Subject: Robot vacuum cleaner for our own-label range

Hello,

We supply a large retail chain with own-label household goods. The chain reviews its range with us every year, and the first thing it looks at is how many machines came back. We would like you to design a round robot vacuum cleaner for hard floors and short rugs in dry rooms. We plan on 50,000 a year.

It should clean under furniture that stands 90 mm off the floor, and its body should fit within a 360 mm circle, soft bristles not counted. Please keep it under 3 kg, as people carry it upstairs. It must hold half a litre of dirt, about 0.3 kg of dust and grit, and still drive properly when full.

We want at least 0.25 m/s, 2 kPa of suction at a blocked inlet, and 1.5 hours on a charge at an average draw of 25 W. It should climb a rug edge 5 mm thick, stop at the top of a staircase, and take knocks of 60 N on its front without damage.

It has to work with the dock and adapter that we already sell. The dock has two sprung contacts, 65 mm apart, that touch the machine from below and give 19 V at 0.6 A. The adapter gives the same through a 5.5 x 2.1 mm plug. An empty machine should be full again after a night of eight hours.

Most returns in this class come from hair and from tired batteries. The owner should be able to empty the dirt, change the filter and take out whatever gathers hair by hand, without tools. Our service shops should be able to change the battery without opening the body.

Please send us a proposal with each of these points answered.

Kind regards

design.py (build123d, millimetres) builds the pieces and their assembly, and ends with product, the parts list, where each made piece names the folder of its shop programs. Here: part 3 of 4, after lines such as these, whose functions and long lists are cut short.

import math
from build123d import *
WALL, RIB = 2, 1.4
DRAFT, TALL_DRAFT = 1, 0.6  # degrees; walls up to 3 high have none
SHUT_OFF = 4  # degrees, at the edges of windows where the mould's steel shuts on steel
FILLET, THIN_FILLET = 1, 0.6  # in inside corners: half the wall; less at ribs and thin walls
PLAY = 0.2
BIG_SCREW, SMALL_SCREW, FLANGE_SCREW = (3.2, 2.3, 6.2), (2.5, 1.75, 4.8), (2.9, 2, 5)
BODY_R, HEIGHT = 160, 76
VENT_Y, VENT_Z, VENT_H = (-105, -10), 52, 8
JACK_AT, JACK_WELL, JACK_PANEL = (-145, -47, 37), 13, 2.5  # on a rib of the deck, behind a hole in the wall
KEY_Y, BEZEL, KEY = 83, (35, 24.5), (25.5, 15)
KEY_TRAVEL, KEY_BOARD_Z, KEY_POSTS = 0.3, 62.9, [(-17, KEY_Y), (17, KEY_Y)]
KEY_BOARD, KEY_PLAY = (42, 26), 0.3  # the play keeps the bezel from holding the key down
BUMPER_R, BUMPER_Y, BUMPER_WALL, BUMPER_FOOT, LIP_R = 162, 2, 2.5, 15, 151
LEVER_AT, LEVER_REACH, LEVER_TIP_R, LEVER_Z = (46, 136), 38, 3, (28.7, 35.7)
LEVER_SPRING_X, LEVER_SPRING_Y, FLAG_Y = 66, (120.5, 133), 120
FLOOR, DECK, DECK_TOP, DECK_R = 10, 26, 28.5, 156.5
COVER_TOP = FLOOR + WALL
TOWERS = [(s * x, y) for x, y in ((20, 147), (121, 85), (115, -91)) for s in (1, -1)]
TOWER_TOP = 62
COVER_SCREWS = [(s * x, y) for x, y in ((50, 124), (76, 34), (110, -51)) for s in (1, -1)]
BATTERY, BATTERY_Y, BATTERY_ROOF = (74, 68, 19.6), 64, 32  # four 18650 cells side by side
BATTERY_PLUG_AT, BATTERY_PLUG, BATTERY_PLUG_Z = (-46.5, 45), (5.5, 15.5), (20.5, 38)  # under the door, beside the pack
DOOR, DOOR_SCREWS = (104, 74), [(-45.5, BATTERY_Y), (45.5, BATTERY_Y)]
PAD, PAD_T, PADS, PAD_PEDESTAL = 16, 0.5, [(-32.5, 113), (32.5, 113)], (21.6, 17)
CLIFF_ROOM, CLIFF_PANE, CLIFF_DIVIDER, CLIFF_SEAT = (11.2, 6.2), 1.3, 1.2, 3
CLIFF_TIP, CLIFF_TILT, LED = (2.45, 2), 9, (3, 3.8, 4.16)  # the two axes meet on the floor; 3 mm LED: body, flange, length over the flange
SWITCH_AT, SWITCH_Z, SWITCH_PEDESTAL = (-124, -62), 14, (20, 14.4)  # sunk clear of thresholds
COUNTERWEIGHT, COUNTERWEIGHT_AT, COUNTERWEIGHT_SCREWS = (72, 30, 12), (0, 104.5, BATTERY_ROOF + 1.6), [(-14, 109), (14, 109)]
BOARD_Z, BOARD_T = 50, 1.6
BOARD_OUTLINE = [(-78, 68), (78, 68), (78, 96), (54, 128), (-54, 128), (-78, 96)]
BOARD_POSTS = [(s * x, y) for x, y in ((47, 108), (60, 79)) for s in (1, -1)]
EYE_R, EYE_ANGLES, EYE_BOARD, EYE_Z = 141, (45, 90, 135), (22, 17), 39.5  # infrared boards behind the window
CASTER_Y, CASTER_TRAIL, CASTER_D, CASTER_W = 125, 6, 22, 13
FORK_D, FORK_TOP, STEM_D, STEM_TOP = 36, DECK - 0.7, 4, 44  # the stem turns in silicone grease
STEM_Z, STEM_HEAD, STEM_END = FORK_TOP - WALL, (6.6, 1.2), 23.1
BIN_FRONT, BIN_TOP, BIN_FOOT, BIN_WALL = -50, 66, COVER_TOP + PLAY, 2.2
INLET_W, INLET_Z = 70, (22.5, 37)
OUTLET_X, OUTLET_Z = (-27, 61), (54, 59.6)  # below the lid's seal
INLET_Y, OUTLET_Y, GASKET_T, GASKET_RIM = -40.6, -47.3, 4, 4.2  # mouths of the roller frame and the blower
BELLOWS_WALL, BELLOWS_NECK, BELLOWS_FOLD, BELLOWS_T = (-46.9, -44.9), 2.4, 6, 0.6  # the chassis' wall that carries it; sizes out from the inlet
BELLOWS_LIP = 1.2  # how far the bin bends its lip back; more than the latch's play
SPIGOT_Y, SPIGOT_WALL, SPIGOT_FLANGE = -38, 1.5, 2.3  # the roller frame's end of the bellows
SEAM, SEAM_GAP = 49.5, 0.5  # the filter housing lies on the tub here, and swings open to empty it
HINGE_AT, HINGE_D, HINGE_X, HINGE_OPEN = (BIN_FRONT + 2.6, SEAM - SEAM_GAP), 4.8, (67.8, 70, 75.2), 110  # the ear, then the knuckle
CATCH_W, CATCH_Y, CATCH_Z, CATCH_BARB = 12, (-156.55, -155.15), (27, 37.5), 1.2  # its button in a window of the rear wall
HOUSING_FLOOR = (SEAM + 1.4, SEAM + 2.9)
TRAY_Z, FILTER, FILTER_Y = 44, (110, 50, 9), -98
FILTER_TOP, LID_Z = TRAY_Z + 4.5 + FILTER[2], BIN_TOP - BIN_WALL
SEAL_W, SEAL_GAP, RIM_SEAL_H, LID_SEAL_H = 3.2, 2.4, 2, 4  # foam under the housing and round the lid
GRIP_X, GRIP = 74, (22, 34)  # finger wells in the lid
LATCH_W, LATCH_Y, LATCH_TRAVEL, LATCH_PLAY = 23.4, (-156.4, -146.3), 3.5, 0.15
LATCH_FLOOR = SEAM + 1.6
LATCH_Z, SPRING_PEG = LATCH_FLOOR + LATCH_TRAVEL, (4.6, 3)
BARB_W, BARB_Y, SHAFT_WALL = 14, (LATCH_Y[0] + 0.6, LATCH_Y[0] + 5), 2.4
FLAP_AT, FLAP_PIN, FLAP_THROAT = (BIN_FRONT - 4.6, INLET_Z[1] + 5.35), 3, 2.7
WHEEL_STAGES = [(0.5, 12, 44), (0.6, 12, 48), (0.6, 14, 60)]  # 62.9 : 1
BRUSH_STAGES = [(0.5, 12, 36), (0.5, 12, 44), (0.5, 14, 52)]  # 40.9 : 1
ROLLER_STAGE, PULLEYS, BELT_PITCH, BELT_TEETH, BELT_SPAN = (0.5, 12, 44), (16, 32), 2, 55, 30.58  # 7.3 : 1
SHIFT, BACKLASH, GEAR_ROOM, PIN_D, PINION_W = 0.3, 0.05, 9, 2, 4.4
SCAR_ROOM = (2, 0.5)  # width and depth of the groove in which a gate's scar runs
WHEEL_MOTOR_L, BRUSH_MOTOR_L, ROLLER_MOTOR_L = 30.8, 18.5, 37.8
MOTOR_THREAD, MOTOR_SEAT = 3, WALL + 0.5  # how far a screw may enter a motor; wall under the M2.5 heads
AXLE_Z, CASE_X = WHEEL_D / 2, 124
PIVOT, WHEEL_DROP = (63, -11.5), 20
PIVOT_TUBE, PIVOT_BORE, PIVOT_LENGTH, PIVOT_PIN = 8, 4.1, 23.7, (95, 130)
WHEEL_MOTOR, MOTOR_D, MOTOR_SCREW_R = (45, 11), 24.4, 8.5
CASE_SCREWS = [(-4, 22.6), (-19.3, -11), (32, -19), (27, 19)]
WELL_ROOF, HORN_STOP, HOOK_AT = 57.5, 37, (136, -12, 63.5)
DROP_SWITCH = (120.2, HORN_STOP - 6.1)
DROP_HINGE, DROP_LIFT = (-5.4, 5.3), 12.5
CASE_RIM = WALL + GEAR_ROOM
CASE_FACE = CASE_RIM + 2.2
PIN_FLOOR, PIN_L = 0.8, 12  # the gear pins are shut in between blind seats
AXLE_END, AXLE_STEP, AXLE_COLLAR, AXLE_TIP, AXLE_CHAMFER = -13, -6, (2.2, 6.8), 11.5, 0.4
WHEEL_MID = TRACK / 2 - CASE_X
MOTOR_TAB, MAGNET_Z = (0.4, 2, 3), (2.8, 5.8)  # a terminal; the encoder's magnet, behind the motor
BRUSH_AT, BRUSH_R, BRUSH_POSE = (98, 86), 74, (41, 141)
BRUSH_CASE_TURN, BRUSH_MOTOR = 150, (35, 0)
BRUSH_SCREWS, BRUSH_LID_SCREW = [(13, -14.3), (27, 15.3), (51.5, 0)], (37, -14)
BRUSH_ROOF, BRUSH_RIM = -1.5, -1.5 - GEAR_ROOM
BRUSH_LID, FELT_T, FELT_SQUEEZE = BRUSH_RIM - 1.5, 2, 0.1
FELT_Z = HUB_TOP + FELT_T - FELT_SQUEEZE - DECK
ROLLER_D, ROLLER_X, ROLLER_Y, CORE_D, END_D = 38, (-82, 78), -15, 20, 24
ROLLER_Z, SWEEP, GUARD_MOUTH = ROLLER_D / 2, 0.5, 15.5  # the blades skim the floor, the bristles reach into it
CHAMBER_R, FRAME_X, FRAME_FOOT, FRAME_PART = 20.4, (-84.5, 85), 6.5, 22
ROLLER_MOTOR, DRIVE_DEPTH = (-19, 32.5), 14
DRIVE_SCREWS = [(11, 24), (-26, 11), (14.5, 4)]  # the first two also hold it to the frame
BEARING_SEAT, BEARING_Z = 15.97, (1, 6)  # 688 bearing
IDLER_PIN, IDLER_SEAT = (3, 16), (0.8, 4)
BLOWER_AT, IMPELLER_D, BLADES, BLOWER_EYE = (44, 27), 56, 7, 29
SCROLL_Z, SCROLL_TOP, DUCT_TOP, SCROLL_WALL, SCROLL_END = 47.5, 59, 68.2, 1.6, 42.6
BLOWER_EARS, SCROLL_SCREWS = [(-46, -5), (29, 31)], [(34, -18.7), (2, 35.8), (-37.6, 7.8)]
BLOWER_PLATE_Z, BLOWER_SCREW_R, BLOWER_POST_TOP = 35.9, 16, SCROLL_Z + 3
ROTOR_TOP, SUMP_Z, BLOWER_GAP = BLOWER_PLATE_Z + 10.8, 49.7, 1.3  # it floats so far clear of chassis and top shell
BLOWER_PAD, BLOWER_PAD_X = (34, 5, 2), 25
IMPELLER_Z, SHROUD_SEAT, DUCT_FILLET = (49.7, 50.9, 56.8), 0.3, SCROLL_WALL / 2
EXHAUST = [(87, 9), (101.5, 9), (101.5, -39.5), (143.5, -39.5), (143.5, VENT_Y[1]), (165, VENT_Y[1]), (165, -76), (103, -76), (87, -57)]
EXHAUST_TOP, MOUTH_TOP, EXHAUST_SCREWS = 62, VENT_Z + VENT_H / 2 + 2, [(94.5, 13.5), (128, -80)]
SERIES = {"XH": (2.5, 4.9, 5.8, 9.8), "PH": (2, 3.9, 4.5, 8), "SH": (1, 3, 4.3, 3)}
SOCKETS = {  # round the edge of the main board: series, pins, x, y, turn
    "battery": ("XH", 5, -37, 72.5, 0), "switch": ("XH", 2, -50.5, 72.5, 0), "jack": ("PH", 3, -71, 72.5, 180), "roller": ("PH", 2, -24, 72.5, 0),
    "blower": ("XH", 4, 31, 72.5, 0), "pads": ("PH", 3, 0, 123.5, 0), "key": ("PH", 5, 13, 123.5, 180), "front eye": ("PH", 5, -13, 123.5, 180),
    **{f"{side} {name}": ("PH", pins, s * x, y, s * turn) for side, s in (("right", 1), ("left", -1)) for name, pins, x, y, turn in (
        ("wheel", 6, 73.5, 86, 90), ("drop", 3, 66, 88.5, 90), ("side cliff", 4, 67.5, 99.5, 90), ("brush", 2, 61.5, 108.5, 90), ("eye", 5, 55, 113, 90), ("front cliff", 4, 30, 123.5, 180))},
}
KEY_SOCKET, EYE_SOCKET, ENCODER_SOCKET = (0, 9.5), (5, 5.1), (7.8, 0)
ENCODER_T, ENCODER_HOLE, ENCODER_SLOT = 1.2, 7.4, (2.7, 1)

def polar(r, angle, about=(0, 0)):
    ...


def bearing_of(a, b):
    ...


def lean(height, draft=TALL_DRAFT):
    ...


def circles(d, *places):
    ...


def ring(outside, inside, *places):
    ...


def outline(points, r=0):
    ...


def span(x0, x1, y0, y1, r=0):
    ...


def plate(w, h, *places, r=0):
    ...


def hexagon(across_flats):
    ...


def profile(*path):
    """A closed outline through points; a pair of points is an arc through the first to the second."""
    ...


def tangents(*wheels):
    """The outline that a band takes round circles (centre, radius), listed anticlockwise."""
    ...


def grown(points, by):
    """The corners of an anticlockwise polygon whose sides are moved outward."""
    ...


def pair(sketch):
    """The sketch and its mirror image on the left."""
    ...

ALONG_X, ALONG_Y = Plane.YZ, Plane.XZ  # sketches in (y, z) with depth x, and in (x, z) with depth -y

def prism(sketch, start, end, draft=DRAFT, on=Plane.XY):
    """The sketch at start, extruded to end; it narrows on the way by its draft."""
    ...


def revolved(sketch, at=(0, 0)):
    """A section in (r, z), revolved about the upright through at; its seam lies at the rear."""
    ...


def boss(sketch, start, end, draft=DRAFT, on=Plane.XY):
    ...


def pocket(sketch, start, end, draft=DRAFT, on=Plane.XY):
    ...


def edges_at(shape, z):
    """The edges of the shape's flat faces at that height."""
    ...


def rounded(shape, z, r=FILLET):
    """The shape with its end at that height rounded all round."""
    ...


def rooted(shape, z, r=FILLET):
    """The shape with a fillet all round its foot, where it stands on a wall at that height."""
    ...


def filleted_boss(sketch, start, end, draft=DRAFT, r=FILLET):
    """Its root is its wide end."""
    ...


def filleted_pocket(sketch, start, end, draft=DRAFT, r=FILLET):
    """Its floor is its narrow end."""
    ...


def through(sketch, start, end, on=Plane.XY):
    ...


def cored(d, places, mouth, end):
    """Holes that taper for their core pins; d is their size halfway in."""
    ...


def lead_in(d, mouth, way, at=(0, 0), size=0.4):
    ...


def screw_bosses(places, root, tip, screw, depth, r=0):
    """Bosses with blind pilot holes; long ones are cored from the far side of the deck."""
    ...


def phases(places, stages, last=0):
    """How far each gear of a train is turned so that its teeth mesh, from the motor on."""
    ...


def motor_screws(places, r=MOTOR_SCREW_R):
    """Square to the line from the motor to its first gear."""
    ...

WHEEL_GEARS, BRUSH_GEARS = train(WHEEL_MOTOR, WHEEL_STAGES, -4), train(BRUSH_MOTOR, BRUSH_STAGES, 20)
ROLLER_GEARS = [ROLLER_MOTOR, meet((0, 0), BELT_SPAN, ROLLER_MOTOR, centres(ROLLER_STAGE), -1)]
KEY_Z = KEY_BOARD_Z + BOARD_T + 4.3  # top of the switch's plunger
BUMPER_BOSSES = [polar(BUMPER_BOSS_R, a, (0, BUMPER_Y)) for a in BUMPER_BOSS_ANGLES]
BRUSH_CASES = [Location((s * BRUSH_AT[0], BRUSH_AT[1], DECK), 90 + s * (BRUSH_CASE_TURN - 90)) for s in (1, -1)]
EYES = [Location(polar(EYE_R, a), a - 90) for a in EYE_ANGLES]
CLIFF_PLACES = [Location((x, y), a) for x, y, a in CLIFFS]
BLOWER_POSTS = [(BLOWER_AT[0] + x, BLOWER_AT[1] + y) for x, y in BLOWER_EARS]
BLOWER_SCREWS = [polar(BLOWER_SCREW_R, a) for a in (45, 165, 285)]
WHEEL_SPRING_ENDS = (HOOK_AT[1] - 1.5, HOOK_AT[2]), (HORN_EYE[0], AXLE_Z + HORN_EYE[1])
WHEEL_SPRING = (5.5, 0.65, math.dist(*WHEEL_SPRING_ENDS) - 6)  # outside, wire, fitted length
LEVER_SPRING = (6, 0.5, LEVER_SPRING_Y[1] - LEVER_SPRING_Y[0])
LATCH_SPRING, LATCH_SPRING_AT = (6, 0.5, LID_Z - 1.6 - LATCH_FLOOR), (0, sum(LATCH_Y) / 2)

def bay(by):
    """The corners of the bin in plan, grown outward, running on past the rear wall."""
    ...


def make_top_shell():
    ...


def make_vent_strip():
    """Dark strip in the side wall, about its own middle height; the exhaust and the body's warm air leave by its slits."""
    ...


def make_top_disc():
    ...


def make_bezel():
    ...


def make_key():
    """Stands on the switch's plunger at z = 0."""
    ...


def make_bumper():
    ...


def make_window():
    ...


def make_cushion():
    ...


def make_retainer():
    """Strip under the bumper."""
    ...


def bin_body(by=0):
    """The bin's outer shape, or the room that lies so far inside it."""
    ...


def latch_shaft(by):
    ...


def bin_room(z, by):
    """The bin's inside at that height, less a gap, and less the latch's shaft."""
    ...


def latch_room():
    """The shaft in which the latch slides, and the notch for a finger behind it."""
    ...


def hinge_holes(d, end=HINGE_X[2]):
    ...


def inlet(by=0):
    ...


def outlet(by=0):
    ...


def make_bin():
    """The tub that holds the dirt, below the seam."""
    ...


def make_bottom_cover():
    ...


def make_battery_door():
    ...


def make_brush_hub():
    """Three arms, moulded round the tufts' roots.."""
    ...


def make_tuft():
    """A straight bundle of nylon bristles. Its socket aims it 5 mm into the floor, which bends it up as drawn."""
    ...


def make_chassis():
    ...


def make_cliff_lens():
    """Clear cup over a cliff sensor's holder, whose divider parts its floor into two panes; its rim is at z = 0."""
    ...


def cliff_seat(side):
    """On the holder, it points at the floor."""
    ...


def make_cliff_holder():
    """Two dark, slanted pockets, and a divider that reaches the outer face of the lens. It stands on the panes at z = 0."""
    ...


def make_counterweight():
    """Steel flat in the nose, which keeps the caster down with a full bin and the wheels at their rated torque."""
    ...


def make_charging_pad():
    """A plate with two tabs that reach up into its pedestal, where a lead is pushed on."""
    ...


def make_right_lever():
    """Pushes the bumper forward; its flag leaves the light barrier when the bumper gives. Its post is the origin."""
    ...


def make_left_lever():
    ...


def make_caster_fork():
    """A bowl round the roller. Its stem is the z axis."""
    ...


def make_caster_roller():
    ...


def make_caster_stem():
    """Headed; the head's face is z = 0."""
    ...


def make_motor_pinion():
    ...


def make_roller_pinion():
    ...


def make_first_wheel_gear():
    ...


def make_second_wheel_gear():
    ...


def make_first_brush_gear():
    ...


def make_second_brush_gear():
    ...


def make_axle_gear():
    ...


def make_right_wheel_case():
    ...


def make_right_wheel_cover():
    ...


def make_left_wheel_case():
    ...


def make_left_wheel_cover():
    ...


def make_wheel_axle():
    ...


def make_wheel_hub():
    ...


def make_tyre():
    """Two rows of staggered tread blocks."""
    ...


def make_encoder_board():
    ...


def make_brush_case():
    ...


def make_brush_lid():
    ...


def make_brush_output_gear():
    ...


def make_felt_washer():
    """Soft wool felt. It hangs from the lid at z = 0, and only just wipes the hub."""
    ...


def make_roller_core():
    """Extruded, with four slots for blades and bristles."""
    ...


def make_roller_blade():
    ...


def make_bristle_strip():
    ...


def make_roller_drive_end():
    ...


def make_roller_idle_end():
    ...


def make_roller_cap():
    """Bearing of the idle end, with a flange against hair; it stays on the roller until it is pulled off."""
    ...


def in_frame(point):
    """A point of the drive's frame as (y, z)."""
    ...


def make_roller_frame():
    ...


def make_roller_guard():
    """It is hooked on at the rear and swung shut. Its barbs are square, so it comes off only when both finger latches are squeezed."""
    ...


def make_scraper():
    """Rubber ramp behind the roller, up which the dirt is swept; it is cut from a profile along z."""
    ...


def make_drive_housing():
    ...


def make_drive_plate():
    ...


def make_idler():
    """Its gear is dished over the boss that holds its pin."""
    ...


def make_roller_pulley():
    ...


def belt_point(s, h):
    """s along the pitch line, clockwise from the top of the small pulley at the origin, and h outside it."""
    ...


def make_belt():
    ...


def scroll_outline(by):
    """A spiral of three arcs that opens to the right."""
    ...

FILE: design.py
def make_scroll():
    floor = SCROLL_Z + 1.5
    ears = circles(13, *BLOWER_EARS) + Sketch([tangents((at, 4), ((0.75 * at[0], 0.75 * at[1]), 6)) for at in BLOWER_EARS]).clean()
    with BuildPart() as scroll:
        boss(scroll_outline(SCROLL_WALL + 0.1) + circles(SMALL_SCREW[2], *SCROLL_SCREWS) + ears, SCROLL_Z, floor)
        boss(scroll_outline(SCROLL_WALL + 0.1), floor, SCROLL_TOP)
        boss(circles(SMALL_SCREW[2], *SCROLL_SCREWS), floor, SCROLL_TOP)
        filleted_pocket(scroll_outline(0), SCROLL_TOP, floor, r=DUCT_FILLET)
        cored(SMALL_SCREW[1], SCROLL_SCREWS, SCROLL_TOP, floor)
        screw_bosses(BLOWER_SCREWS, SCROLL_Z, BLOWER_PLATE_Z + 1, SMALL_SCREW, 9, THIN_FILLET)
        through(circles(8.4) + circles(8, *BLOWER_EARS), SCROLL_Z, floor)
    return scroll.part


def duct_outline(by, front=True):
    """The inlet duct in plan, from the blower's eye back to the bin's outlet."""
    x0, x1, y = OUTLET_X[0] - BLOWER_AT[0], OUTLET_X[1] - BLOWER_AT[0], OUTLET_Y - BLOWER_AT[1]
    whole = tangents(((0, 0), 18 + by), ((x0 + 2, y + 10), 4.6 + by), ((x0 + 2, y - 9), 4.6 + by), ((x1 - 2, y - 9), 4.6 + by))
    return whole & span(-100, 100, y + 1.8 - by, 100 if front else -47 + by)


def grille():
    pitch = (OUTLET_X[1] - OUTLET_X[0]) / 8
    return plate(pitch - 1.4, OUTLET_Z[1] - OUTLET_Z[0], *[(OUTLET_X[0] - BLOWER_AT[0] + (k + 0.5) * pitch, sum(OUTLET_Z) / 2) for k in range(8)], r=1)


def make_inlet_duct():
    """Closes the scroll, and leads the air from the bin's outlet to the eye."""
    top, sump, y = SCROLL_TOP + 1.5, SUMP_Z, OUTLET_Y - BLOWER_AT[1]
    with BuildPart() as duct:
        boss(scroll_outline(SCROLL_WALL) + circles(SMALL_SCREW[2], *SCROLL_SCREWS) + duct_outline(1.8), SCROLL_TOP, top)
        wall = prism(duct_outline(1.8), top, DUCT_TOP, TALL_DRAFT)
        add(wall)
        add(rooted(wall, top, DUCT_FILLET) & prism(scroll_outline(SCROLL_WALL), top, top + 1))
        boss(duct_outline(1.8, False), SCROLL_TOP, sump, TALL_DRAFT)
        fillet(edges_at(duct.part, SCROLL_TOP).sort_by(Axis.Y)[0], DUCT_FILLET)
        boss(span(OUTLET_X[0] - BLOWER_AT[0] - 3.5, OUTLET_X[1] - BLOWER_AT[0] + 3.5, y, y + 1), sump, DUCT_TOP, 0)  # flat seat of the gasket
        filleted_pocket(duct_outline(0), DUCT_TOP, top, TALL_DRAFT, DUCT_FILLET)
        filleted_pocket(duct_outline(0, False), DUCT_TOP, sump + 1.5, TALL_DRAFT, DUCT_FILLET)
        through(circles(BLOWER_EYE) + circles(SMALL_SCREW[0], *SCROLL_SCREWS), SCROLL_TOP, top)
        through(grille(), -y, -y - 2.6, ALONG_Y)
    return duct.part


def make_duct_lid():
    with BuildPart() as lid:
        boss(duct_outline(1.7), DUCT_TOP, DUCT_TOP + 1.5)
        boss(duct_outline(-0.15) - duct_outline(-1.2), DUCT_TOP, DUCT_TOP - 1.2)
    return lid.part


def blade():
    with BuildSketch() as sketch:
        SlotArc(Edge.make_three_point_arc(polar(12, 0), polar(20, -38), polar(IMPELLER_D / 2 - 1.5, -63)), 1.4)
    return sketch.sketch


def make_impeller():
    """Back plate, hub and blades that curve backward; it turns anticlockwise."""
    (back, root, tip), foot = IMPELLER_Z, ROTOR_TOP + SCAR_ROOM[1]
    with BuildPart() as impeller:
        boss(circles(IMPELLER_D), back, root)
        filleted_boss(circles(7), back, foot, TALL_DRAFT, THIN_FILLET)
        filleted_boss(circles(7), root, tip, 8, THIN_FILLET)
        vane = rooted(prism(blade(), root, tip), root, THIN_FILLET)
        with PolarLocations(0, BLADES):
            add(vane)
        through(circles(2.97), foot, tip - 1.8)  # for the shaft's knurl; it is pressed down until the nose stops on the shaft's end
        lead_in(2.97, foot, 1)
    return impeller.part


def make_impeller_shroud():
    z, eye = IMPELLER_Z[2], BLOWER_EYE / 2 - 0.6
    with BuildPart() as shroud:
        add(revolved(outline([(eye, z - SHROUD_SEAT), (IMPELLER_D / 2, z - SHROUD_SEAT), (IMPELLER_D / 2, z + 1.2), (eye, z + 1.2), (eye - 0.05, z + 3.6), (eye - 1.1, z + 3.6), (eye - 1.2, z + 0.8)])))
        with PolarLocations(0, BLADES):  # grooves that locate it on the blades for welding
            through(blade(), z - SHROUD_SEAT, z)
    return shroud.part


def exhaust_body(by):
    top, plan = EXHAUST_TOP - by, outline(grown(EXHAUST[::-1], -by), 2)
    hood = rounded(prism(plan, DECK_TOP, top, TALL_DRAFT), top, DUCT_FILLET if by else 1.4)
    return hood & prism(circles(2 * (DECK_R - 0.2 - by)), DECK_TOP, EXHAUST_TOP + 1, TALL_DRAFT)


def exhaust_mouth():
    return prism(span(120, 170, EXHAUST[-2][1] + 2.2, VENT_Y[1] - 2.2) - circles(2 * DECK_R - 11), DECK_TOP, MOUTH_TOP, SHUT_OFF)


def exhaust_window():
    return span(BLOWER_AT[1] - 40, BLOWER_AT[1] - 21.6, SCROLL_Z + 1.5, SCROLL_TOP, 0.8)


def make_exhaust_duct():
    """A hood on the deck, from the scroll round the wheel well to the vent."""
    with BuildPart() as duct:
        add(exhaust_body(0))
        boss((plate(8, 9, (EXHAUST_SCREWS[0][0], EXHAUST_SCREWS[0][1] - 0.8), r=2) + plate(8, 9, (EXHAUST_SCREWS[1][0], EXHAUST_SCREWS[1][1] + 0.5), r=2)), DECK_TOP, DECK_TOP + WALL)
        add([exhaust_body(1.6), exhaust_mouth()], mode=Mode.SUBTRACT)
        through(exhaust_window(), EXHAUST[0][0] - 1, EXHAUST[0][0] + 2.5, ALONG_X)
        through(circles(BIG_SCREW[0], *EXHAUST_SCREWS), DECK_TOP, DECK_TOP + WALL)
    return duct.part


def make_inlet_bellows():
    """From the floating roller frame to the chassis, where its lip seals on the bin. It is moulded as it lies with the roller down, and its fold rolls as the frame lifts."""
    (rear, front), neck, fold, t, cuff = BELLOWS_WALL, BELLOWS_NECK, BELLOWS_FOLD, BELLOWS_T, SPIGOT_Y - 0.1
    bore, bead, back = neck - 1.2, neck + 1.6, front + 0.9
    middle, r = (cuff + back) / 2, (cuff - back) / 2
    section = profile((SPIGOT_WALL - 0.1, cuff), (fold, cuff), ((fold + r, middle), (fold, back)),
                      (bead, back), (bead, front), (neck, front), (neck, rear), (bead, rear), (bead, rear - 0.9),  # groove for the chassis' wall
                      (bore + 0.9, rear - 0.9), (bore + 4.9, BIN_FRONT - 1.8), (bore + 4, BIN_FRONT - 1.8), (bore, rear - 0.9),  # lip
                      (bore, back + t), (fold, back + t), ((fold + r - t, middle), (fold, cuff - t)), (SPIGOT_WALL + 1.9, cuff - t), (SPIGOT_WALL + 1.9, cuff - 1.4), (SPIGOT_WALL - 0.1, cuff - 1.4))
    with BuildPart() as bellows:
        sweep(Plane((INLET_W / 2, 0, sum(INLET_Z) / 2)) * section, (ALONG_Y * inlet()).wire())
        add(bin_body(BELLOWS_LIP), mode=Mode.SUBTRACT)  # the lip ends along the bin's draft; the suction draws it on
    return bellows.part


def make_blower_pad():
    """Soft foam, the blower's third support; the chassis' wall squeezes it by a third."""
    with BuildPart() as pad:
        boss(plate(*BLOWER_PAD[:2], r=1), 0, BLOWER_PAD[2])
    return pad.part


def make_outlet_gasket():
    """Soft open-cell polyurethane foam, 25 kPa: the bin squeezes it by a third with 7 N."""
    with BuildPart() as gasket:
        boss(outlet(GASKET_RIM) - outlet(), 0, GASKET_T, 0)
    return gasket.part


# ---------------------------------------------------------------- inside the bin

def foam_ring(z, by, high):
    """Soft open-cell polyurethane foam, 25 kPa; it follows the bin's wall at that height, and starts so far inside it."""
    with BuildPart() as seal:
        boss(bin_room(z, by - SEAL_W), 0, high, 0)
        fillet([edge for edge in seal.edges().filter_by(Axis.Z) if abs(edge.center().X) > LATCH_W or edge.center().Y < LATCH_Y[1] - 1], 1.2)
        through(bin_room(z, by), 0, high)
    return seal.part


def make_rim_seal():
    """Under the filter housing; the tub's rim squeezes it by 30 %."""
    return foam_ring(SEAM, SEAL_W - 0.9, RIM_SEAL_H)


def make_lid_seal():
    """Round the lid's skirt; the housing's wall squeezes it by a quarter."""
    return foam_ring(LID_Z, SEAL_GAP, LID_SEAL_H)


def catch_section():
    """A spring arm with a button: square on top, where it holds, and with a ramp below that slides over the tub's rim."""
    (face, inner), (low, high) = CATCH_Y, CATCH_Z
    return outline([(face, SEAM), (face - lean(SEAM - high), high), (face - CATCH_BARB, high), (face - CATCH_BARB, high - 3), (face - 0.8, low + 3), (face + 0.1, low), (inner - lean(SEAM - low), low), (inner, SEAM)])


def catch_taper():
    """The arm widens toward its root."""
    return prism(plate(CATCH_W + 2 * lean(SEAM - CATCH_Z[1], SHUT_OFF), 10, (0, CATCH_Y[0])), SEAM, CATCH_Z[0], SHUT_OFF)


def make_filter_housing():
    """The bin above its seam, hinged on the tub. It parts the dust from the clean air; the foam and the pleated filter lie on its grille."""
    (w, d, _), (under, floor), inset = FILTER, HOUSING_FLOOR, lean(BIN_TOP - SEAM)
    skin = prism(outline(bay(-inset)) & circles(2 * (BODY_R - 0.5 - inset)), SEAM, BIN_TOP, TALL_DRAFT)
    well = plate(w + 3.6, d + 3.6, (0, FILTER_Y), r=2.6)
    heel = polar(3.2, HINGE_OPEN - 128.5, HINGE_AT)  # meets the tub when the housing is open
    ear = circles(HINGE_D, HINGE_AT) + tangents((HINGE_AT, 2), (heel, 0.8)) + outline([(BIN_FRONT - 1.5, SEAM), (HINGE_AT[0] + 2, SEAM), (BIN_FRONT - 0.5, SEAM + 6), (BIN_FRONT - 1.5, SEAM + 6)])
    with BuildPart() as housing:
        add(skin)
        filleted_pocket(bin_room(floor, 0), floor, BIN_TOP, -TALL_DRAFT)
        through(bin_room(SEAM, -1), SEAM, under)  # rebate for the seal
        filleted_boss(well, under, TRAY_Z, TALL_DRAFT, THIN_FILLET)
        filleted_boss(well, floor, FILTER_TOP, TALL_DRAFT, THIN_FILLET)
        filleted_pocket(plate(w, d, (0, FILTER_Y), r=1), TRAY_Z + 1.5, FILTER_TOP, -TALL_DRAFT, THIN_FILLET)
        through(plate(15.6, 21, *[(17.6 * (i - 2.5), FILTER_Y + 11.5 * j) for i in range(6) for j in (1, -1)], r=1.5), TRAY_Z, TRAY_Z + 1.5)
        through(outlet(), -BIN_FRONT - 1, -BIN_FRONT + 3, ALONG_Y)
        add(prism(catch_section(), -CATCH_W, CATCH_W, 0, ALONG_X) & catch_taper())
        add(latch_room(), mode=Mode.SUBTRACT)
        through(keeper_outline(0.1), LID_Z, BIN_TOP)
        boss(circles(SPRING_PEG[0], LATCH_SPRING_AT), LATCH_FLOOR, LATCH_FLOOR + SPRING_PEG[1])
        pocket(circles(SPRING_PEG[0] - 2.4, LATCH_SPRING_AT), SEAM, LATCH_FLOOR + SPRING_PEG[1] - 1.2, 0)
        for s in (1, -1):
            boss(ear, s * HINGE_X[0], s * HINGE_X[1], 0, ALONG_X)
        add(hinge_holes(PIN_D + 0.15), mode=Mode.SUBTRACT)
    return housing.part


def make_filter_foam():
    """Cut larger than its seat, so that no air goes round it."""
    with BuildPart() as foam:
        boss(plate(FILTER[0] + 1.6, FILTER[1] + 1.6, r=1.8), 0, 3)
    return foam.part


def make_pleated_filter():
    w, d, h = FILTER
    folds = [(-w / 2 + 2 + k * (w - 4) / 52, 0.4 + (h - 1.3) * (k % 2)) for k in range(53)]
    with BuildPart() as pleats:
        boss(plate(w, d, r=1) - plate(w - 4, d - 4), 0, h, 0)
        boss(outline(folds + [(x, z + 0.8) for x, z in folds[::-1]]), -d / 2 + 2, d / 2 - 2, 0, ALONG_Y)
    return pleats.part


def make_bin_lid():
    """Held by its seal, and lifted only to change the filter. It stands in the housing on its ribs and its finger wells, which bear the suction."""
    wells, floor = [(s * GRIP_X, FILTER_Y) for s in (1, -1)], HOUSING_FLOOR[1]
    with BuildPart() as lid:
        boss(bin_room(LID_Z, PLAY), LID_Z, BIN_TOP)
        boss(bin_room(LID_Z, SEAL_GAP) - bin_room(LID_Z, SEAL_GAP + 1.6), LID_Z, LID_Z - LID_SEAL_H, TALL_DRAFT)
        fillet(lid.faces().filter_by(Plane.XY).group_by(Axis.Z)[1].sort_by(SortBy.AREA)[-1].edges(), THIN_FILLET)  # inside the skirt
        filleted_boss(pair(plate(1.6, FILTER[1] + 3, (30, FILTER_Y))), LID_Z, FILTER_TOP, TALL_DRAFT, THIN_FILLET)  # keep the filter home
        filleted_boss(plate(GRIP[0] + 3.2, GRIP[1] + 3.2, *wells, r=4.6), LID_Z, floor, r=0.8)
        filleted_pocket(plate(*GRIP, *wells, r=3), BIN_TOP, floor + 1.6, r=0.8)
        boss(plate(GRIP[0] + 1, 1.6, *wells), BIN_TOP - 1, floor + 1, -TALL_DRAFT)  # to pinch
    return lid.part


def keeper_outline(by):
    """In the rebate on top of the latch's shaft, with a tongue that fills the notch."""
    return (latch_shaft(1.3 + by) & circles(2 * (BODY_R - 0.6 - BIN_WALL + by))) + (span(-9.1 - by, 9.1 + by, -165, LATCH_Y[0]) & circles(2 * (BODY_R - 0.9 + by)))


def make_latch_keeper():
    """Closes the latch's shaft, and guides the barb on all four sides."""
    with BuildPart() as keeper:
        boss(keeper_outline(0), LID_Z, BIN_TOP)
        through(span(-BARB_W / 2 - 0.3, BARB_W / 2 + 0.3, BARB_Y[0] - LATCH_PLAY, BARB_Y[1] + LATCH_PLAY), LID_Z, BIN_TOP)
    return keeper.part


def make_bin_flap():
    """Hangs behind the inlet from its pins at the origin, until the air draws it open."""
    with BuildPart() as flap:
        boss(circles(FLAP_PIN), -INLET_W / 2 - 5, INLET_W / 2 + 5, 0, ALONG_X)
        boss(outline([(-0.6, 0), (0.6, -1), (1.9, -3), (1.7, INLET_Z[0] - FLAP_AT[1] - 1.5), (0.6, INLET_Z[0] - FLAP_AT[1] - 1.5), (0.7, -3.3), (-0.6, -1.3)]), -INLET_W / 2 - 2, INLET_W / 2 + 2, 0, ALONG_X)
    return flap.part

def make_bin_latch():
    """Slides in its shaft; the barb stands behind the top shell's wall, and a finger presses the ledge."""
    (back, front), (face, heel), shoulder = LATCH_Y, BARB_Y, LID_Z
    with BuildPart() as latch:
        boss(span(-LATCH_W / 2, LATCH_W / 2, back, front, 1), LATCH_Z, shoulder, TALL_DRAFT)
        boss(span(-8.8, 8.8, back - 2.6, back + 1.2, 1), LATCH_Z, LATCH_Z + WALL)
        pocket(span(-LATCH_W / 2 + 1.6, LATCH_W / 2 - 1.6, back + 1.5, front - 1.5), LATCH_Z, shoulder - 1.6, TALL_DRAFT)
        boss(ring(SPRING_PEG[0], SPRING_PEG[0] - 2.4, LATCH_SPRING_AT), shoulder - 1.6, shoulder - 1.6 - SPRING_PEG[1])
        barb = outline([(face, shoulder - 1), (heel, shoulder - 1), (heel - 0.05, shoulder + 1.6), (face + 0.8, shoulder + 5.2), (face + 0.1, shoulder + 5.2)])
        add(prism(barb, -8, 8, 0, ALONG_X) & prism(plate(BARB_W, 40, (0, back)), shoulder - 1, HEIGHT, TALL_DRAFT))
    return latch.part


# ---------------------------------------------------------------- boards

def make_main_board():
    with BuildPart() as board:
        boss(outline(BOARD_OUTLINE) - circles(BIG_SCREW[0], *BOARD_POSTS), 0, BOARD_T)
    return board.part


def make_key_board():
    with BuildPart() as board:
        boss(plate(*KEY_BOARD) - circles(2.7, *[(x, y - KEY_Y) for x, y in KEY_POSTS]), 0, BOARD_T)
    return board.part


def make_infrared_board():
    with BuildPart() as board:
        boss(plate(*EYE_BOARD), 0, BOARD_T)
    return board.part


# ---------------------------------------------------------------- springs and bought parts

def coil(outside, wire, length):
    with BuildPart() as spring:
        boss(ring(outside, outside - 2 * wire), 0, length, 0)
    return spring.part


def make_wheel_spring():
    return coil(*WHEEL_SPRING)


def make_lever_spring():
    return coil(*LEVER_SPRING)


def make_latch_spring():
    return coil(*LATCH_SPRING)


def pan_screw(d, length, head, high, point):
    with BuildPart() as screw:
        add(revolved(profile((0, -length), (d / 2 - 0.4 * point, -length), (d / 2, point - length), (d / 2, 0), (head / 2, 0), (head / 2, 0.45 * high), ((0.42 * head, 0.82 * high), (0.28 * head, high)), (0, high))))
        through(plate(0.5 * head, 0.12 * head) + plate(0.12 * head, 0.5 * head), high, 0.4 * high)
    return screw.part


def tapping_screw(d, length):
    return pan_screw(d, length, 1.9 * d, 0.83 * d, 0.8 * d)


def machine_screw(d, length):
    return pan_screw(d, length, 2 * d, 0.82 * d, 0.12 * d)


def make_flange_screw():
    with BuildPart() as screw:
        add(pan_screw(2.5, 7, 5, 2.2, 1.5))
        boss(circles(8), 0, 0.7)
    return screw.part


def dowel(d, length):
    with BuildPart() as pin:
        boss(circles(d), 0, length, 0)
        chamfer(pin.edges().filter_by(GeomType.CIRCLE), d / 10)
    return pin.part


def sleeve(bore, outside, length, edge=0.3):
    with BuildPart() as bush:
        boss(ring(outside, bore), 0, length, 0)
        chamfer(bush.edges().filter_by(GeomType.CIRCLE), edge)
    return bush.part


def can_motor(d, length, boss_d, boss_h, shaft, screw, screw_r, tabs=MOTOR_TAB[2], tail=False):
    """Its front is z = 0; its screws and its terminals lie along x."""
    with BuildPart() as motor:
        boss(circles(d), 0, 3 - length, 0)
        fillet(motor.faces().sort_by(Axis.Z)[-1].edges(), 0.8)
        boss(circles(d - 0.8), 3 - length, -length)
        boss(circles(boss_d), 0, boss_h)
        boss(circles(6.4), -length, -length - 1.2)
        boss(plate(*MOTOR_TAB[:2], (d / 3, 0), (-d / 3, 0)), -length, -length - tabs, 0)
        through(circles(shaft + 0.04), boss_h, -length - 2 if tail else -length + 2)
        through(circles(screw, (screw_r, 0), (-screw_r, 0)), 0, -MOTOR_THREAD)
    return motor.part


def rod(d, start, end):
    with BuildPart() as shaft:
        boss(circles(d), start, end, 0)
    return shaft.part


def knurled_pin(d, start, end, *knurls):
    """A pin or a motor's shaft. Straight knurls, each from and to, grip the mouldings that are pressed on."""
    with BuildPart() as shaft:
        boss(circles(d), start, end, 0)
        chamfer(shaft.edges().filter_by(GeomType.CIRCLE), 0.3)
        for knurl in knurls:
            through(plate(0.2, 0.14, *[Location(polar(d / 2, a), a) for a in range(15, 360, 30)]), *knurl)
    return shaft.part


def make_blower_stator():
    """Bracket, driver board and wound core."""
    z = BLOWER_PLATE_Z
    with BuildPart() as stator:
        boss(tangents(*[(at, 3.4) for at in BLOWER_SCREWS]) + circles(24), z, z + 1)
        boss(circles(25) + span(-22, 0, -9, 1, 2).rotate(Axis.Z, -60) - circles(6, *BLOWER_SCREWS), z + 1, z + 2.2)
        boss(circles(18), z + 2.2, z + 9.4, 0)
        through(circles(3.04) + circles(SMALL_SCREW[0], *BLOWER_SCREWS), z, z + 10)
    return stator.part


def make_blower_rotor():
    z = BLOWER_PLATE_Z
    with BuildPart() as rotor:
        boss(circles(22), z + 2.8, ROTOR_TOP, 0)
        through(circles(18.6), z + 2.8, z + 9.5)
        add(knurled_pin(3, z + 0.5, IMPELLER_Z[2] - 1.8, (SCROLL_Z, IMPELLER_Z[1] + 1)))
    return rotor.part


def make_grommet():
    with BuildPart() as grommet:
        boss(ring(11, 5.2), -2, 3.6, 0)
        through(ring(12, 8), 0, 1.5)
    return grommet.part


def make_battery():
    w, d, h = BATTERY
    with BuildPart() as pack:
        boss(plate(w, h, r=8.5), -d / 2, d / 2, 0, ALONG_Y)
        chamfer(pack.faces().filter_by(Axis.Y).edges(), 1.2)
    return pack.part


def make_battery_connector():
    """Locks in a panel of 2 mm that lies on z = 0; the pack's plug is its lower end."""
    (w, length), (low, high) = BATTERY_PLUG, (z - DECK for z in BATTERY_PLUG_Z)
    with BuildPart() as connector:
        boss(plate(w, length), -2, high, 0)
        boss(plate(w + 2, length + 2), -1, 0)
        boss(plate(w - 1.4, length - 2), -2, low, 0)
        boss(pair(outline([(length / 2 - 0.1, WALL + 0.02), (length / 2 + 0.7, WALL + 0.02), (length / 2 - 0.1, 7)])), -1.5, 1.5, 0, ALONG_X)
    return connector.part


def make_led():
    """Or a phototransistor in the same case. The front of its flange is z = 0."""
    d, flange, length = LED
    with BuildPart() as led:
        add(revolved(profile((0, -1), (flange / 2, -1), (flange / 2, 0), (d / 2, 0), (d / 2, length - d / 2), (polar(d / 2, 45, (0, length - d / 2)), (0, length)))))
        boss(plate(0.5, 0.5, (-1.27, 0), (1.27, 0)), -1, -5, 0)
    return led.part


def make_light_barrier():
    """Hangs under the main board, with its slot along x."""
    with BuildPart() as barrier:
        boss(plate(6, 13.8), 0, -10, 0)
        through(plate(8, 5), -2.6, -10)
    return barrier.part


def make_tact_case():
    with BuildPart() as case:
        boss(plate(6, 6), 0, 3.5, 0)
        through(circles(3.6), 1.9, 3.5)
    return case.part


def top_socket(series, pins):
    """JST XH or PH header with its keyed plug, about the middle of its pins."""
    pitch, ends, depth, high = SERIES[series]
    length = pitch * (pins - 1) + ends
    with BuildPart() as socket:
        boss(plate(length, depth, (0, -0.55)), 0, high - 2, 0)
        boss(plate(length - 0.6, depth - 1.2, (0, -0.55)), high - 2, high)
        through(plate(length - ends + 1, 0.5, (0, depth / 2 - 0.8)), 2, high - 2)
    return socket.part


def side_socket(pins):
    """JST SH header with its keyed plug, whose wires leave toward -y."""
    pitch, ends, depth, high = SERIES["SH"]
    length = pitch * (pins - 1) + ends
    with BuildPart() as socket:
        boss(plate(length, depth, (0, -0.45)), 0, high)
        boss(plate(length - 1, 2, (0, -3.5)), 0.4, high - 0.4)
    return socket.part


def make_drop_switch():
    """Subminiature microswitch 13 x 6, about its middle height."""
    with BuildPart() as case:
        boss(span(-6.4, 6.4, -1.5, 5, 0.4) - circles(2, (-3.25, 0), (3.25, 0)), -2.9, 2.9, 0)
        through(circles(1.3, DROP_HINGE), -1.7, 1.7)
        boss(plate(0.5, 3.5, *[(x, -3.25) for x in (-5.08, 0, 5.08)]), -0.6, 0.6)
    return case.part


def make_drop_lever():
    with BuildPart() as lever:
        with Locations(Location(DROP_HINGE, DROP_LIFT)):
            boss(circles(1.2) + span(0, 10.8, -0.15, 0.15), -1.6, 1.6, 0)
    return lever.part


def make_rocker_housing():
    with BuildPart() as housing:
        boss(plate(15, 10.5, r=1), 0, 1.5)
        boss(plate(13.2, 8.2), 0, -10.5, 0)
        boss(pair(outline([(6.5, -2.02), (7.3, -2.4), (6.5, -6.8)])), -1.9, 1.9, 0, ALONG_Y)
        through(plate(11.2, 6.8), -4, 1.5)
        through(circles(1.3, (0, 0.75)), -3.85, 3.85, ALONG_Y)
        boss(plate(0.8, 2.8, (0, 0), (5, 0)), -10.5, -16.5, 0)
    return housing.part


def make_rocker():
    with BuildPart() as rocker:
        boss((circles(10.8, (0, 0.75)) & outline([(-5.4, -1.5), (5.4, -0.2), (5.4, 3.9), (0, 1.8), (-5.4, 1.8)])), -3.25, 3.25, 0, ALONG_Y)
        boss(circles(1.2, (0, 0.75)), -3.8, 3.8, 0, ALONG_Y)
    return rocker.part


def make_jack():
    with BuildPart() as jack:
        boss(circles(10), 0, 2)
        boss(circles(8), 0, -8, 0)
        boss(circles(6.5), -8, -13, 0)
        through(ring(5.7, 2), 2, -7)
    return jack.part


def make_jack_nut():
    with BuildPart() as nut:
        boss(hexagon(13) - circles(8), 0, 4, 0)
    return nut.part


def make_e_clip():
    with BuildPart() as clip:
        boss(ring(7, 3.2) - span(0, 4, -1.35, 1.35), 0, 0.6)
    return clip.part


# ---------------------------------------------------------------- assembly

if __name__ == "__main__":
    SIDES = (1, -1)  # right, left
    FLIP = Rot(180, 0, 0)

    def in_case(side, at, z, turn=0, way=1):
        """A place in a wheel case; the piece's own z points outboard (way 1) or inboard."""
        return Location(Plane((side * (CASE_X + z), at[0], AXLE_Z + at[1]), (0, *polar(1, turn)), (side * way, 0, 0)))

    def in_drive(at, z, turn=0):
        return Location(Plane((FRAME_X[0], ROLLER_Y, ROLLER_Z), (0, -1, 0), (-1, 0, 0))) * Location((*at, z), turn)

    def from_above(places, z):
        return [Pos(x, y, z) for x, y in places]

    def from_below(places, z):
        return [Pos(x, y, z) * FLIP for x, y in places]

    def between(a, b):
        """Stands on a and points to b."""
        return Location(Plane(a, z_dir=Vector(b) - Vector(a)))

    wheel_turns = phases(WHEEL_GEARS, WHEEL_STAGES)
    wheel_motor_turn = bearing_of(WHEEL_MOTOR, motor_screws(WHEEL_GEARS)[0])
    brush_hubs = [Location((s * BRUSH_AT[0], BRUSH_AT[1]), a) for s, a in zip(SIDES, BRUSH_POSE)]
    brush_turns = [phases(BRUSH_GEARS, BRUSH_STAGES, a - case.orientation.Z) for a, case in zip(BRUSH_POSE, BRUSH_CASES)]
    brush_motor = Location(BRUSH_MOTOR, bearing_of(BRUSH_MOTOR, motor_screws(BRUSH_GEARS)[0])) * FLIP
    pinion, brush_pinion = ((start + PLAY, start + PLAY + PINION_W) for start in (WALL, -BRUSH_ROOF))  # from and to, on their shafts
    magnet = [-WHEEL_MOTOR_L - z for z in MAGNET_Z[::-1]]  # pressed on flush with the shaft's end
    belt_turn = bearing_of(ROLLER_GEARS[1], (0, 0))
    idler_turn = belt_turn + bearing_of((0, 0), belt_point((BELT_TEETH - 2.5) * BELT_PITCH, 0))
    pulley_turn = belt_turn + bearing_of((BELT_SPAN, 0), belt_point(24.5 * BELT_PITCH, 0))
    roller_motor_turn = bearing_of(ROLLER_MOTOR, motor_screws(ROLLER_GEARS)[0])
    on_roller = lambda x, turn=0: in_drive((0, 0), FRAME_X[0] - x, pulley_turn + turn) * FLIP
    blower = Pos(*BLOWER_AT)
    caster_axle = Location(Plane((0, CASTER_Y - CASTER_TRAIL, CASTER_D / 2), (0, 1, 0), (1, 0, 0)))
    drop_switches = [Location((s * DROP_SWITCH[0], DROP_SWITCH[1], WELL_ROOF + WALL + 2.9), (0, 90 - 90 * s, 0)) for s in SIDES]
    spring_ends = [[Vector(s * HOOK_AT[0], y, z) for y, z in WHEEL_SPRING_ENDS] for s in SIDES]
    lever_z, key_z = sum(LEVER_Z) / 2, KEY_BOARD_Z + BOARD_T
    latch_spring_at = (*LATCH_SPRING_AT, LATCH_FLOOR)
    cliff_holders = [at * Pos(0, 0, COVER_TOP + CLIFF_PANE) for at in CLIFF_PLACES]
    cliff_emitters, cliff_sensors = ([at * cliff_seat(s).location for at in cliff_holders] for s in SIDES)
    jack = Location(Plane(JACK_AT, (0, 1, 0), (-1, 0, 0)))
    rocker = Pos(*SWITCH_AT, SWITCH_Z) * FLIP
    eye_boards = [at * Location(Plane((0, 0, EYE_Z + EYE_BOARD[1] / 2), (-1, 0, 0), (0, 1, 0))) for at in EYES]
    encoder_boards = [in_case(s, WHEEL_MOTOR, -WHEEL_MOTOR_L, wheel_motor_turn + 90, -1) for s in SIDES]  # its slots are on the motor's terminals
    key_socket = Location((KEY_SOCKET[0], KEY_Y + KEY_SOCKET[1], key_z), 180)
    eye_sockets = [at * Pos(*EYE_SOCKET) * FLIP for at in eye_boards]
    encoder_sockets = [at * Location((*ENCODER_SOCKET, ENCODER_T), 90) for at in encoder_boards]
    main_sockets = {"Battery socket": ("XH", 5), "Switch socket": ("XH", 2), "Blower socket": ("XH", 4), "Two-pin socket": ("PH", 2), "Three-pin socket": ("PH", 3), "Four-pin socket": ("PH", 4), "Five-pin socket": ("PH", 5), "Six-pin socket": ("PH", 6)}

    def on_board(*kind):
        return [Location((x, y, BOARD_Z + BOARD_T), turn) for series, pins, x, y, turn in SOCKETS.values() if (series, pins) == kind]

    big_screw, flange_screw = tapping_screw(2.9, 9.5), make_flange_screw()
    small_screw, middle_screw, long_screw = (tapping_screw(2.2, length) for length in (6.5, 9.5, 19))
    motor_screw, brush_motor_screw, gear_pin = machine_screw(2.5, 5), machine_screw(2, 4), dowel(PIN_D, PIN_L)

    assembly = Compound(children=[
        Pos() * make_chassis(),  # Chassis-1
        Pos() * make_top_shell(),  # Top shell-1
        Pos() * make_top_disc(),  # Top disc-1
        *[Location((0, 0, VENT_Z), (0, 90 - 90 * s, 0)) * make_vent_strip() for s in SIDES],  # Vent strip
        Pos(0, KEY_Y, HEIGHT) * make_bezel(),  # Bezel-1
        Pos(0, KEY_Y, KEY_Z) * make_key(),  # Key-1
        Pos(0, KEY_Y, KEY_BOARD_Z) * make_key_board(),  # Key board-1
        Pos(0, KEY_Y, key_z) * make_tact_case(),  # Key switch-1
        Pos(0, KEY_Y, key_z) * rod(3.5, 1.9 + KEY_TRAVEL, 4.3),  # Key switch plunger-1
        key_socket * side_socket(4),  # Key socket-1
        *[at * small_screw for at in from_below(KEY_POSTS, KEY_BOARD_Z)],  # Key board screw
        jack * make_jack(),  # Charging jack-1
        jack * Pos(0, 0, -JACK_PANEL - 4) * make_jack_nut(),  # Jack nut-1
        *[at * big_screw for at in from_below(TOWERS, TOWER_TOP - WALL)],  # Top screw
        Pos() * make_bottom_cover(),  # Bottom cover-1
        *[at * big_screw for at in from_below(COVER_SCREWS, 13)],  # Cover screw
        *[at * make_charging_pad() for at in from_above(PADS, FLOOR)],  # Charging pad
        rocker * make_rocker_housing(),  # Main switch-1
        rocker * make_rocker(),  # Main switch rocker-1
        Pos(0, BATTERY_Y, COVER_TOP + BATTERY[2] / 2) * make_battery(),  # Battery-1
        Pos(*BATTERY_PLUG_AT, DECK) * make_battery_connector(),  # Battery connector-1
        Pos() * make_battery_door(),  # Battery door-1
        *[at * big_screw for at in from_below(DOOR_SCREWS, 13)],  # Door screw
        Pos(0, 0, BOARD_Z) * make_main_board(),  # Main board-1
        *[at * big_screw for at in from_above(BOARD_POSTS, BOARD_Z + BOARD_T)],  # Board screw
        *[Pos(s * LEVER_AT[0], FLAG_Y, BOARD_Z) * make_light_barrier() for s in SIDES],  # Light barrier
        *[at * top_socket("XH", 5) for at in on_board("XH", 5)],  # Battery socket
        *[at * top_socket("XH", 2) for at in on_board("XH", 2)],  # Switch socket
        *[at * top_socket("XH", 4) for at in on_board("XH", 4)],  # Blower socket
        *[at * top_socket("PH", 2) for at in on_board("PH", 2)],  # Two-pin socket
        *[at * top_socket("PH", 3) for at in on_board("PH", 3)],  # Three-pin socket
        *[at * top_socket("PH", 4) for at in on_board("PH", 4)],  # Four-pin socket
        *[at * top_socket("PH", 5) for at in on_board("PH", 5)],  # Five-pin socket
        *[at * top_socket("PH", 6) for at in on_board("PH", 6)],  # Six-pin socket
        *[at * make_infrared_board() for at in eye_boards],  # Infrared board
        *[at * side_socket(5) for at in eye_sockets],  # Infrared socket
        *[at * Pos(0, 0, DECK) * make_cliff_lens() for at in CLIFF_PLACES],  # Cliff lens
        *[at * make_cliff_holder() for at in cliff_holders],  # Cliff holder
        *[at * make_led() for at in cliff_emitters],  # Cliff emitter
        *[at * make_led() for at in cliff_sensors],  # Cliff sensor
        Pos(*COUNTERWEIGHT_AT) * make_counterweight(),  # Counterweight-1
        *[at * tapping_screw(2.9, 19) for at in from_above(COUNTERWEIGHT_SCREWS, COUNTERWEIGHT_AT[2] + COUNTERWEIGHT[2])],  # Counterweight screw
        # bumper
        Pos() * make_bumper(),  # Bumper-1
        Pos() * make_window(),  # Window-1
        Pos() * make_cushion(),  # Cushion-1
        Pos() * make_retainer(),  # Retainer-1
        *[at * middle_screw for at in from_below(BUMPER_BOSSES, BUMPER_FOOT - WALL)],  # Retainer screw
        Pos(*LEVER_AT) * make_right_lever(),  # Right lever-1
        Pos(-LEVER_AT[0], LEVER_AT[1]) * make_left_lever(),  # Left lever-1
        *[Pos(s * LEVER_AT[0], LEVER_AT[1], LEVER_Z[1] + PLAY) * flange_screw for s in SIDES],  # Lever screw
        *[between((s * LEVER_SPRING_X, LEVER_SPRING_Y[0], lever_z), (s * LEVER_SPRING_X, LEVER_SPRING_Y[1], lever_z)) * make_lever_spring() for s in SIDES],  # Lever spring
        # caster
        Pos(0, CASTER_Y) * make_caster_fork(),  # Caster fork-1
        Pos(0, CASTER_Y, STEM_Z) * make_caster_stem(),  # Caster stem-1
        Pos(0, CASTER_Y, STEM_TOP + PLAY) * make_e_clip(),  # Caster clip-1
        caster_axle * make_caster_roller(),  # Caster roller-1
        caster_axle * Pos(0, 0, -9) * dowel(PIN_D, 18),  # Caster pin-1
        # wheel modules
        in_case(1, (0, 0), 0) * make_right_wheel_case(),  # Right wheel case-1
        in_case(-1, (0, 0), 0, way=-1) * make_left_wheel_case(),  # Left wheel case-1
        in_case(1, (0, 0), 0) * make_right_wheel_cover(),  # Right wheel cover-1
        in_case(-1, (0, 0), 0, way=-1) * make_left_wheel_cover(),  # Left wheel cover-1
        *[in_case(s, at, CASE_FACE) * middle_screw for s in SIDES for at in CASE_SCREWS],  # Case screw
        *[in_case(s, PIVOT, PIVOT_PIN[0] - CASE_X) * dowel(4, PIVOT_PIN[1] - PIVOT_PIN[0]) for s in SIDES],  # Pivot pin
        *[in_case(s, WHEEL_MOTOR, 0, wheel_motor_turn) * can_motor(MOTOR_D, WHEEL_MOTOR_L, 6.2, 1.6, 2, 2.5, MOTOR_SCREW_R, tail=True) for s in SIDES],  # Wheel motor
        *[in_case(s, WHEEL_MOTOR, 0) * knurled_pin(2, magnet[0], pinion[1], pinion, magnet) for s in SIDES],  # Wheel motor shaft
        *[in_case(s, at, MOTOR_SEAT) * motor_screw for s in SIDES for at in motor_screws(WHEEL_GEARS)],  # Wheel motor screw
        *[at * make_encoder_board() for at in encoder_boards],  # Encoder board
        *[at * side_socket(6) for at in encoder_sockets],  # Encoder socket
        *[in_case(s, WHEEL_MOTOR, magnet[0]) * sleeve(1.96, 9, magnet[1] - magnet[0], 0.2) for s in SIDES],  # Encoder magnet
        *[in_case(s, WHEEL_MOTOR, pinion[0], wheel_turns[0]) * make_motor_pinion() for s in SIDES],  # Wheel pinion
        *[in_case(s, WHEEL_GEARS[1], WALL + PLAY, wheel_turns[1]) * make_first_wheel_gear() for s in SIDES],  # First wheel gear
        *[in_case(s, WHEEL_GEARS[2], CASE_RIM - PLAY, wheel_turns[2], -1) * make_second_wheel_gear() for s in SIDES],  # Second wheel gear
        *[in_case(s, at, PIN_FLOOR) * gear_pin for s in SIDES for at in WHEEL_GEARS[1:3]],  # Wheel gear pin
        *[in_case(s, (0, 0), AXLE_COLLAR[0]) * make_axle_gear() for s in SIDES],  # Axle gear
        *[in_case(s, (0, 0), 0) * make_wheel_axle() for s in SIDES],  # Wheel axle
        *[in_case(s, (0, 0), -4) * sleeve(6, 10, 6) for s in SIDES],  # Inner bush
        *[in_case(s, (0, 0), 7) * sleeve(4, 8, 4) for s in SIDES],  # Outer bush
        *[in_case(s, (0, 0), WHEEL_MID) * make_wheel_hub() for s in SIDES],  # Wheel hub
        *[in_case(s, (0, 0), WHEEL_MID) * make_tyre() for s in SIDES],  # Tyre
        *[in_case(s, (0, 0), AXLE_END - 1.8, way=-1) * machine_screw(2.5, 6) for s in SIDES],  # Wheel screw
        *[between(a + (b - a).normalized() * 3, b) * make_wheel_spring() for a, b in spring_ends],  # Wheel spring
        *[at * make_drop_switch() for at in drop_switches],  # Drop switch
        *[at * make_drop_lever() for at in drop_switches],  # Drop switch lever
        # side brushes
        *[case * make_brush_case() for case in BRUSH_CASES],  # Brush case
        *[case * make_brush_lid() for case in BRUSH_CASES],  # Brush lid
        *[case * at * long_screw for case in BRUSH_CASES for at in from_below(BRUSH_SCREWS, BRUSH_LID)],  # Brush case screw
        *[case * Pos(*BRUSH_LID_SCREW, BRUSH_LID) * FLIP * small_screw for case in BRUSH_CASES],  # Brush lid screw
        *[case * brush_motor * can_motor(MOTOR_D, BRUSH_MOTOR_L, 6.2, 1.2, 2, 2, MOTOR_SCREW_R) for case in BRUSH_CASES],  # Brush motor
        *[case * brush_motor * knurled_pin(2, 2.2 - BRUSH_MOTOR_L, brush_pinion[1], brush_pinion) for case in BRUSH_CASES],  # Brush motor shaft
        *[case * at * brush_motor_screw for case in BRUSH_CASES for at in from_below(motor_screws(BRUSH_GEARS), BRUSH_ROOF)],  # Brush motor screw
        *[case * Location((*BRUSH_MOTOR, BRUSH_ROOF - PLAY), turns[0]) * FLIP * make_motor_pinion() for case, turns in zip(BRUSH_CASES, brush_turns)],  # Brush pinion
        *[case * Location((*BRUSH_GEARS[1], BRUSH_ROOF - PLAY), turns[1]) * FLIP * make_first_brush_gear() for case, turns in zip(BRUSH_CASES, brush_turns)],  # First brush gear
        *[case * Location((*BRUSH_GEARS[2], BRUSH_RIM + PLAY), turns[2]) * make_second_brush_gear() for case, turns in zip(BRUSH_CASES, brush_turns)],  # Second brush gear
        *[case * at * gear_pin for case in BRUSH_CASES for at in from_below(BRUSH_GEARS[1:3], 0)],  # Brush gear pin
        *[hub * Pos(0, 0, DECK) * make_brush_output_gear() for hub in brush_hubs],  # Brush output gear
        *[hub * Pos(0, 0, DECK + FELT_Z) * FLIP * make_felt_washer() for hub in brush_hubs],  # Felt washer
        *[hub * make_brush_hub() for hub in brush_hubs],  # Brush hub
        *[hub * Rot(0, 0, 120 * k) * make_tuft() for hub in brush_hubs for k in range(3)],  # Tuft
        *[hub * Pos(0, 0, 4.6) * FLIP * small_screw for hub in brush_hubs],  # Brush screw
        # roller
        Pos() * make_roller_frame(),  # Roller frame-1
        Pos() * make_roller_guard(),  # Roller guard-1
        Location(Plane((ROLLER_X[0] + 2, ROLLER_Y, 0), (0, 1, 0), (1, 0, 0))) * make_scraper(),  # Scraper-1
        in_drive((0, 0), 0) * make_drive_housing(),  # Drive housing-1
        *[in_drive(at, -2.2 + lean(in_frame(at)[1] - FRAME_PART, 0.5)) * FLIP * middle_screw for at in DRIVE_SCREWS[:2]],  # Drive housing screw
        in_drive((0, 0), DRIVE_DEPTH) * make_drive_plate(),  # Drive plate-1
        *[in_drive(at, DRIVE_DEPTH + 1) * small_screw for at in DRIVE_SCREWS],  # Drive plate screw
        in_drive(ROLLER_MOTOR, 0, roller_motor_turn) * can_motor(27.7, ROLLER_MOTOR_L, 10, 2, 2.3, 2.5, 8, 5),  # Roller motor-1
        in_drive(ROLLER_MOTOR, 0) * knurled_pin(2.3, 2.2 - ROLLER_MOTOR_L, pinion[1], pinion),  # Roller motor shaft-1
        *[in_drive(at, MOTOR_SEAT) * motor_screw for at in motor_screws(ROLLER_GEARS, 8)],  # Roller motor screw
        in_drive(ROLLER_MOTOR, pinion[0], phases(ROLLER_GEARS, [ROLLER_STAGE], idler_turn)[0]) * make_roller_pinion(),  # Roller pinion-1
        in_drive(ROLLER_GEARS[1], 0, idler_turn) * make_idler(),  # Idler-1
        in_drive(ROLLER_GEARS[1], IDLER_SEAT[0]) * knurled_pin(IDLER_PIN[0], 0, IDLER_PIN[1], (0, IDLER_SEAT[1] - IDLER_SEAT[0])),  # Idler pin-1
        in_drive(ROLLER_GEARS[1], 0, belt_turn) * make_belt(),  # Belt-1
        in_drive((0, 0), 0, pulley_turn) * make_roller_pulley(),  # Roller pulley-1
        in_drive((0, 0), BEARING_Z[0]) * sleeve(8, 10.6, 5, 0.2),  # Bearing inner ring-1
        in_drive((0, 0), BEARING_Z[0]) * sleeve(10.7, 16, 5, 0.2),  # Bearing outer ring-1
        on_roller(ROLLER_X[0] + 2) * make_roller_core(),  # Roller core-1
        *[on_roller(ROLLER_X[0] + 2, a) * make_roller_blade() for a in (0, 180)],  # Roller blade
        *[on_roller(ROLLER_X[0] + 2, a) * make_bristle_strip() for a in (90, 270)],  # Bristle strip
        on_roller(ROLLER_X[0] + 2) * make_roller_drive_end(),  # Roller drive end-1
        on_roller(ROLLER_X[1] - 2) * FLIP * make_roller_idle_end(),  # Roller idle end-1
        Location(Plane((ROLLER_X[1] + 0.3, ROLLER_Y, ROLLER_Z), (0, 1, 0), (1, 0, 0))) * make_roller_cap(),  # Roller cap-1
        Pos() * make_inlet_bellows(),  # Inlet bellows-1
        # blower
        blower * make_scroll(),  # Scroll-1
        blower * make_blower_stator(),  # Blower motor-1
        blower * make_blower_rotor(),  # Blower rotor-1
        *[blower * at * small_screw for at in from_below(BLOWER_SCREWS, BLOWER_PLATE_Z)],  # Blower motor screw
        blower * make_impeller(),  # Impeller-1
        blower * make_impeller_shroud(),  # Impeller shroud-1
        blower * make_inlet_duct(),  # Inlet duct-1
        blower * make_duct_lid(),  # Duct lid-1
        *[blower * at * small_screw for at in from_above(SCROLL_SCREWS, SCROLL_TOP + 1.5)],  # Scroll screw
        *[at * make_grommet() for at in from_above(BLOWER_POSTS, SCROLL_Z)],  # Blower damper
        *[at * flange_screw for at in from_above(BLOWER_POSTS, BLOWER_POST_TOP)],  # Blower screw
        Location(Plane.XZ.offset(-OUTLET_Y)) * make_outlet_gasket(),  # Outlet gasket-1
        Pos(BLOWER_PAD_X, OUTLET_Y + 0.3 + BLOWER_PAD[1] / 2, SUMP_Z - BLOWER_PAD[2]) * make_blower_pad(),  # Blower pad-1
        Pos() * make_exhaust_duct(),  # Exhaust duct-1
        *[at * big_screw for at in from_above(EXHAUST_SCREWS, DECK_TOP + WALL)],  # Exhaust screw
        # bin
        Pos() * make_bin(),  # Bin-1
        Pos(0, *FLAP_AT) * make_bin_flap(),  # Bin flap-1
        Pos() * make_filter_housing(),  # Filter housing-1
        *[between((s * HINGE_X[2], *HINGE_AT), (0, *HINGE_AT)) * knurled_pin(PIN_D, 0, 8, (0, 4.5)) for s in SIDES],  # Hinge pin
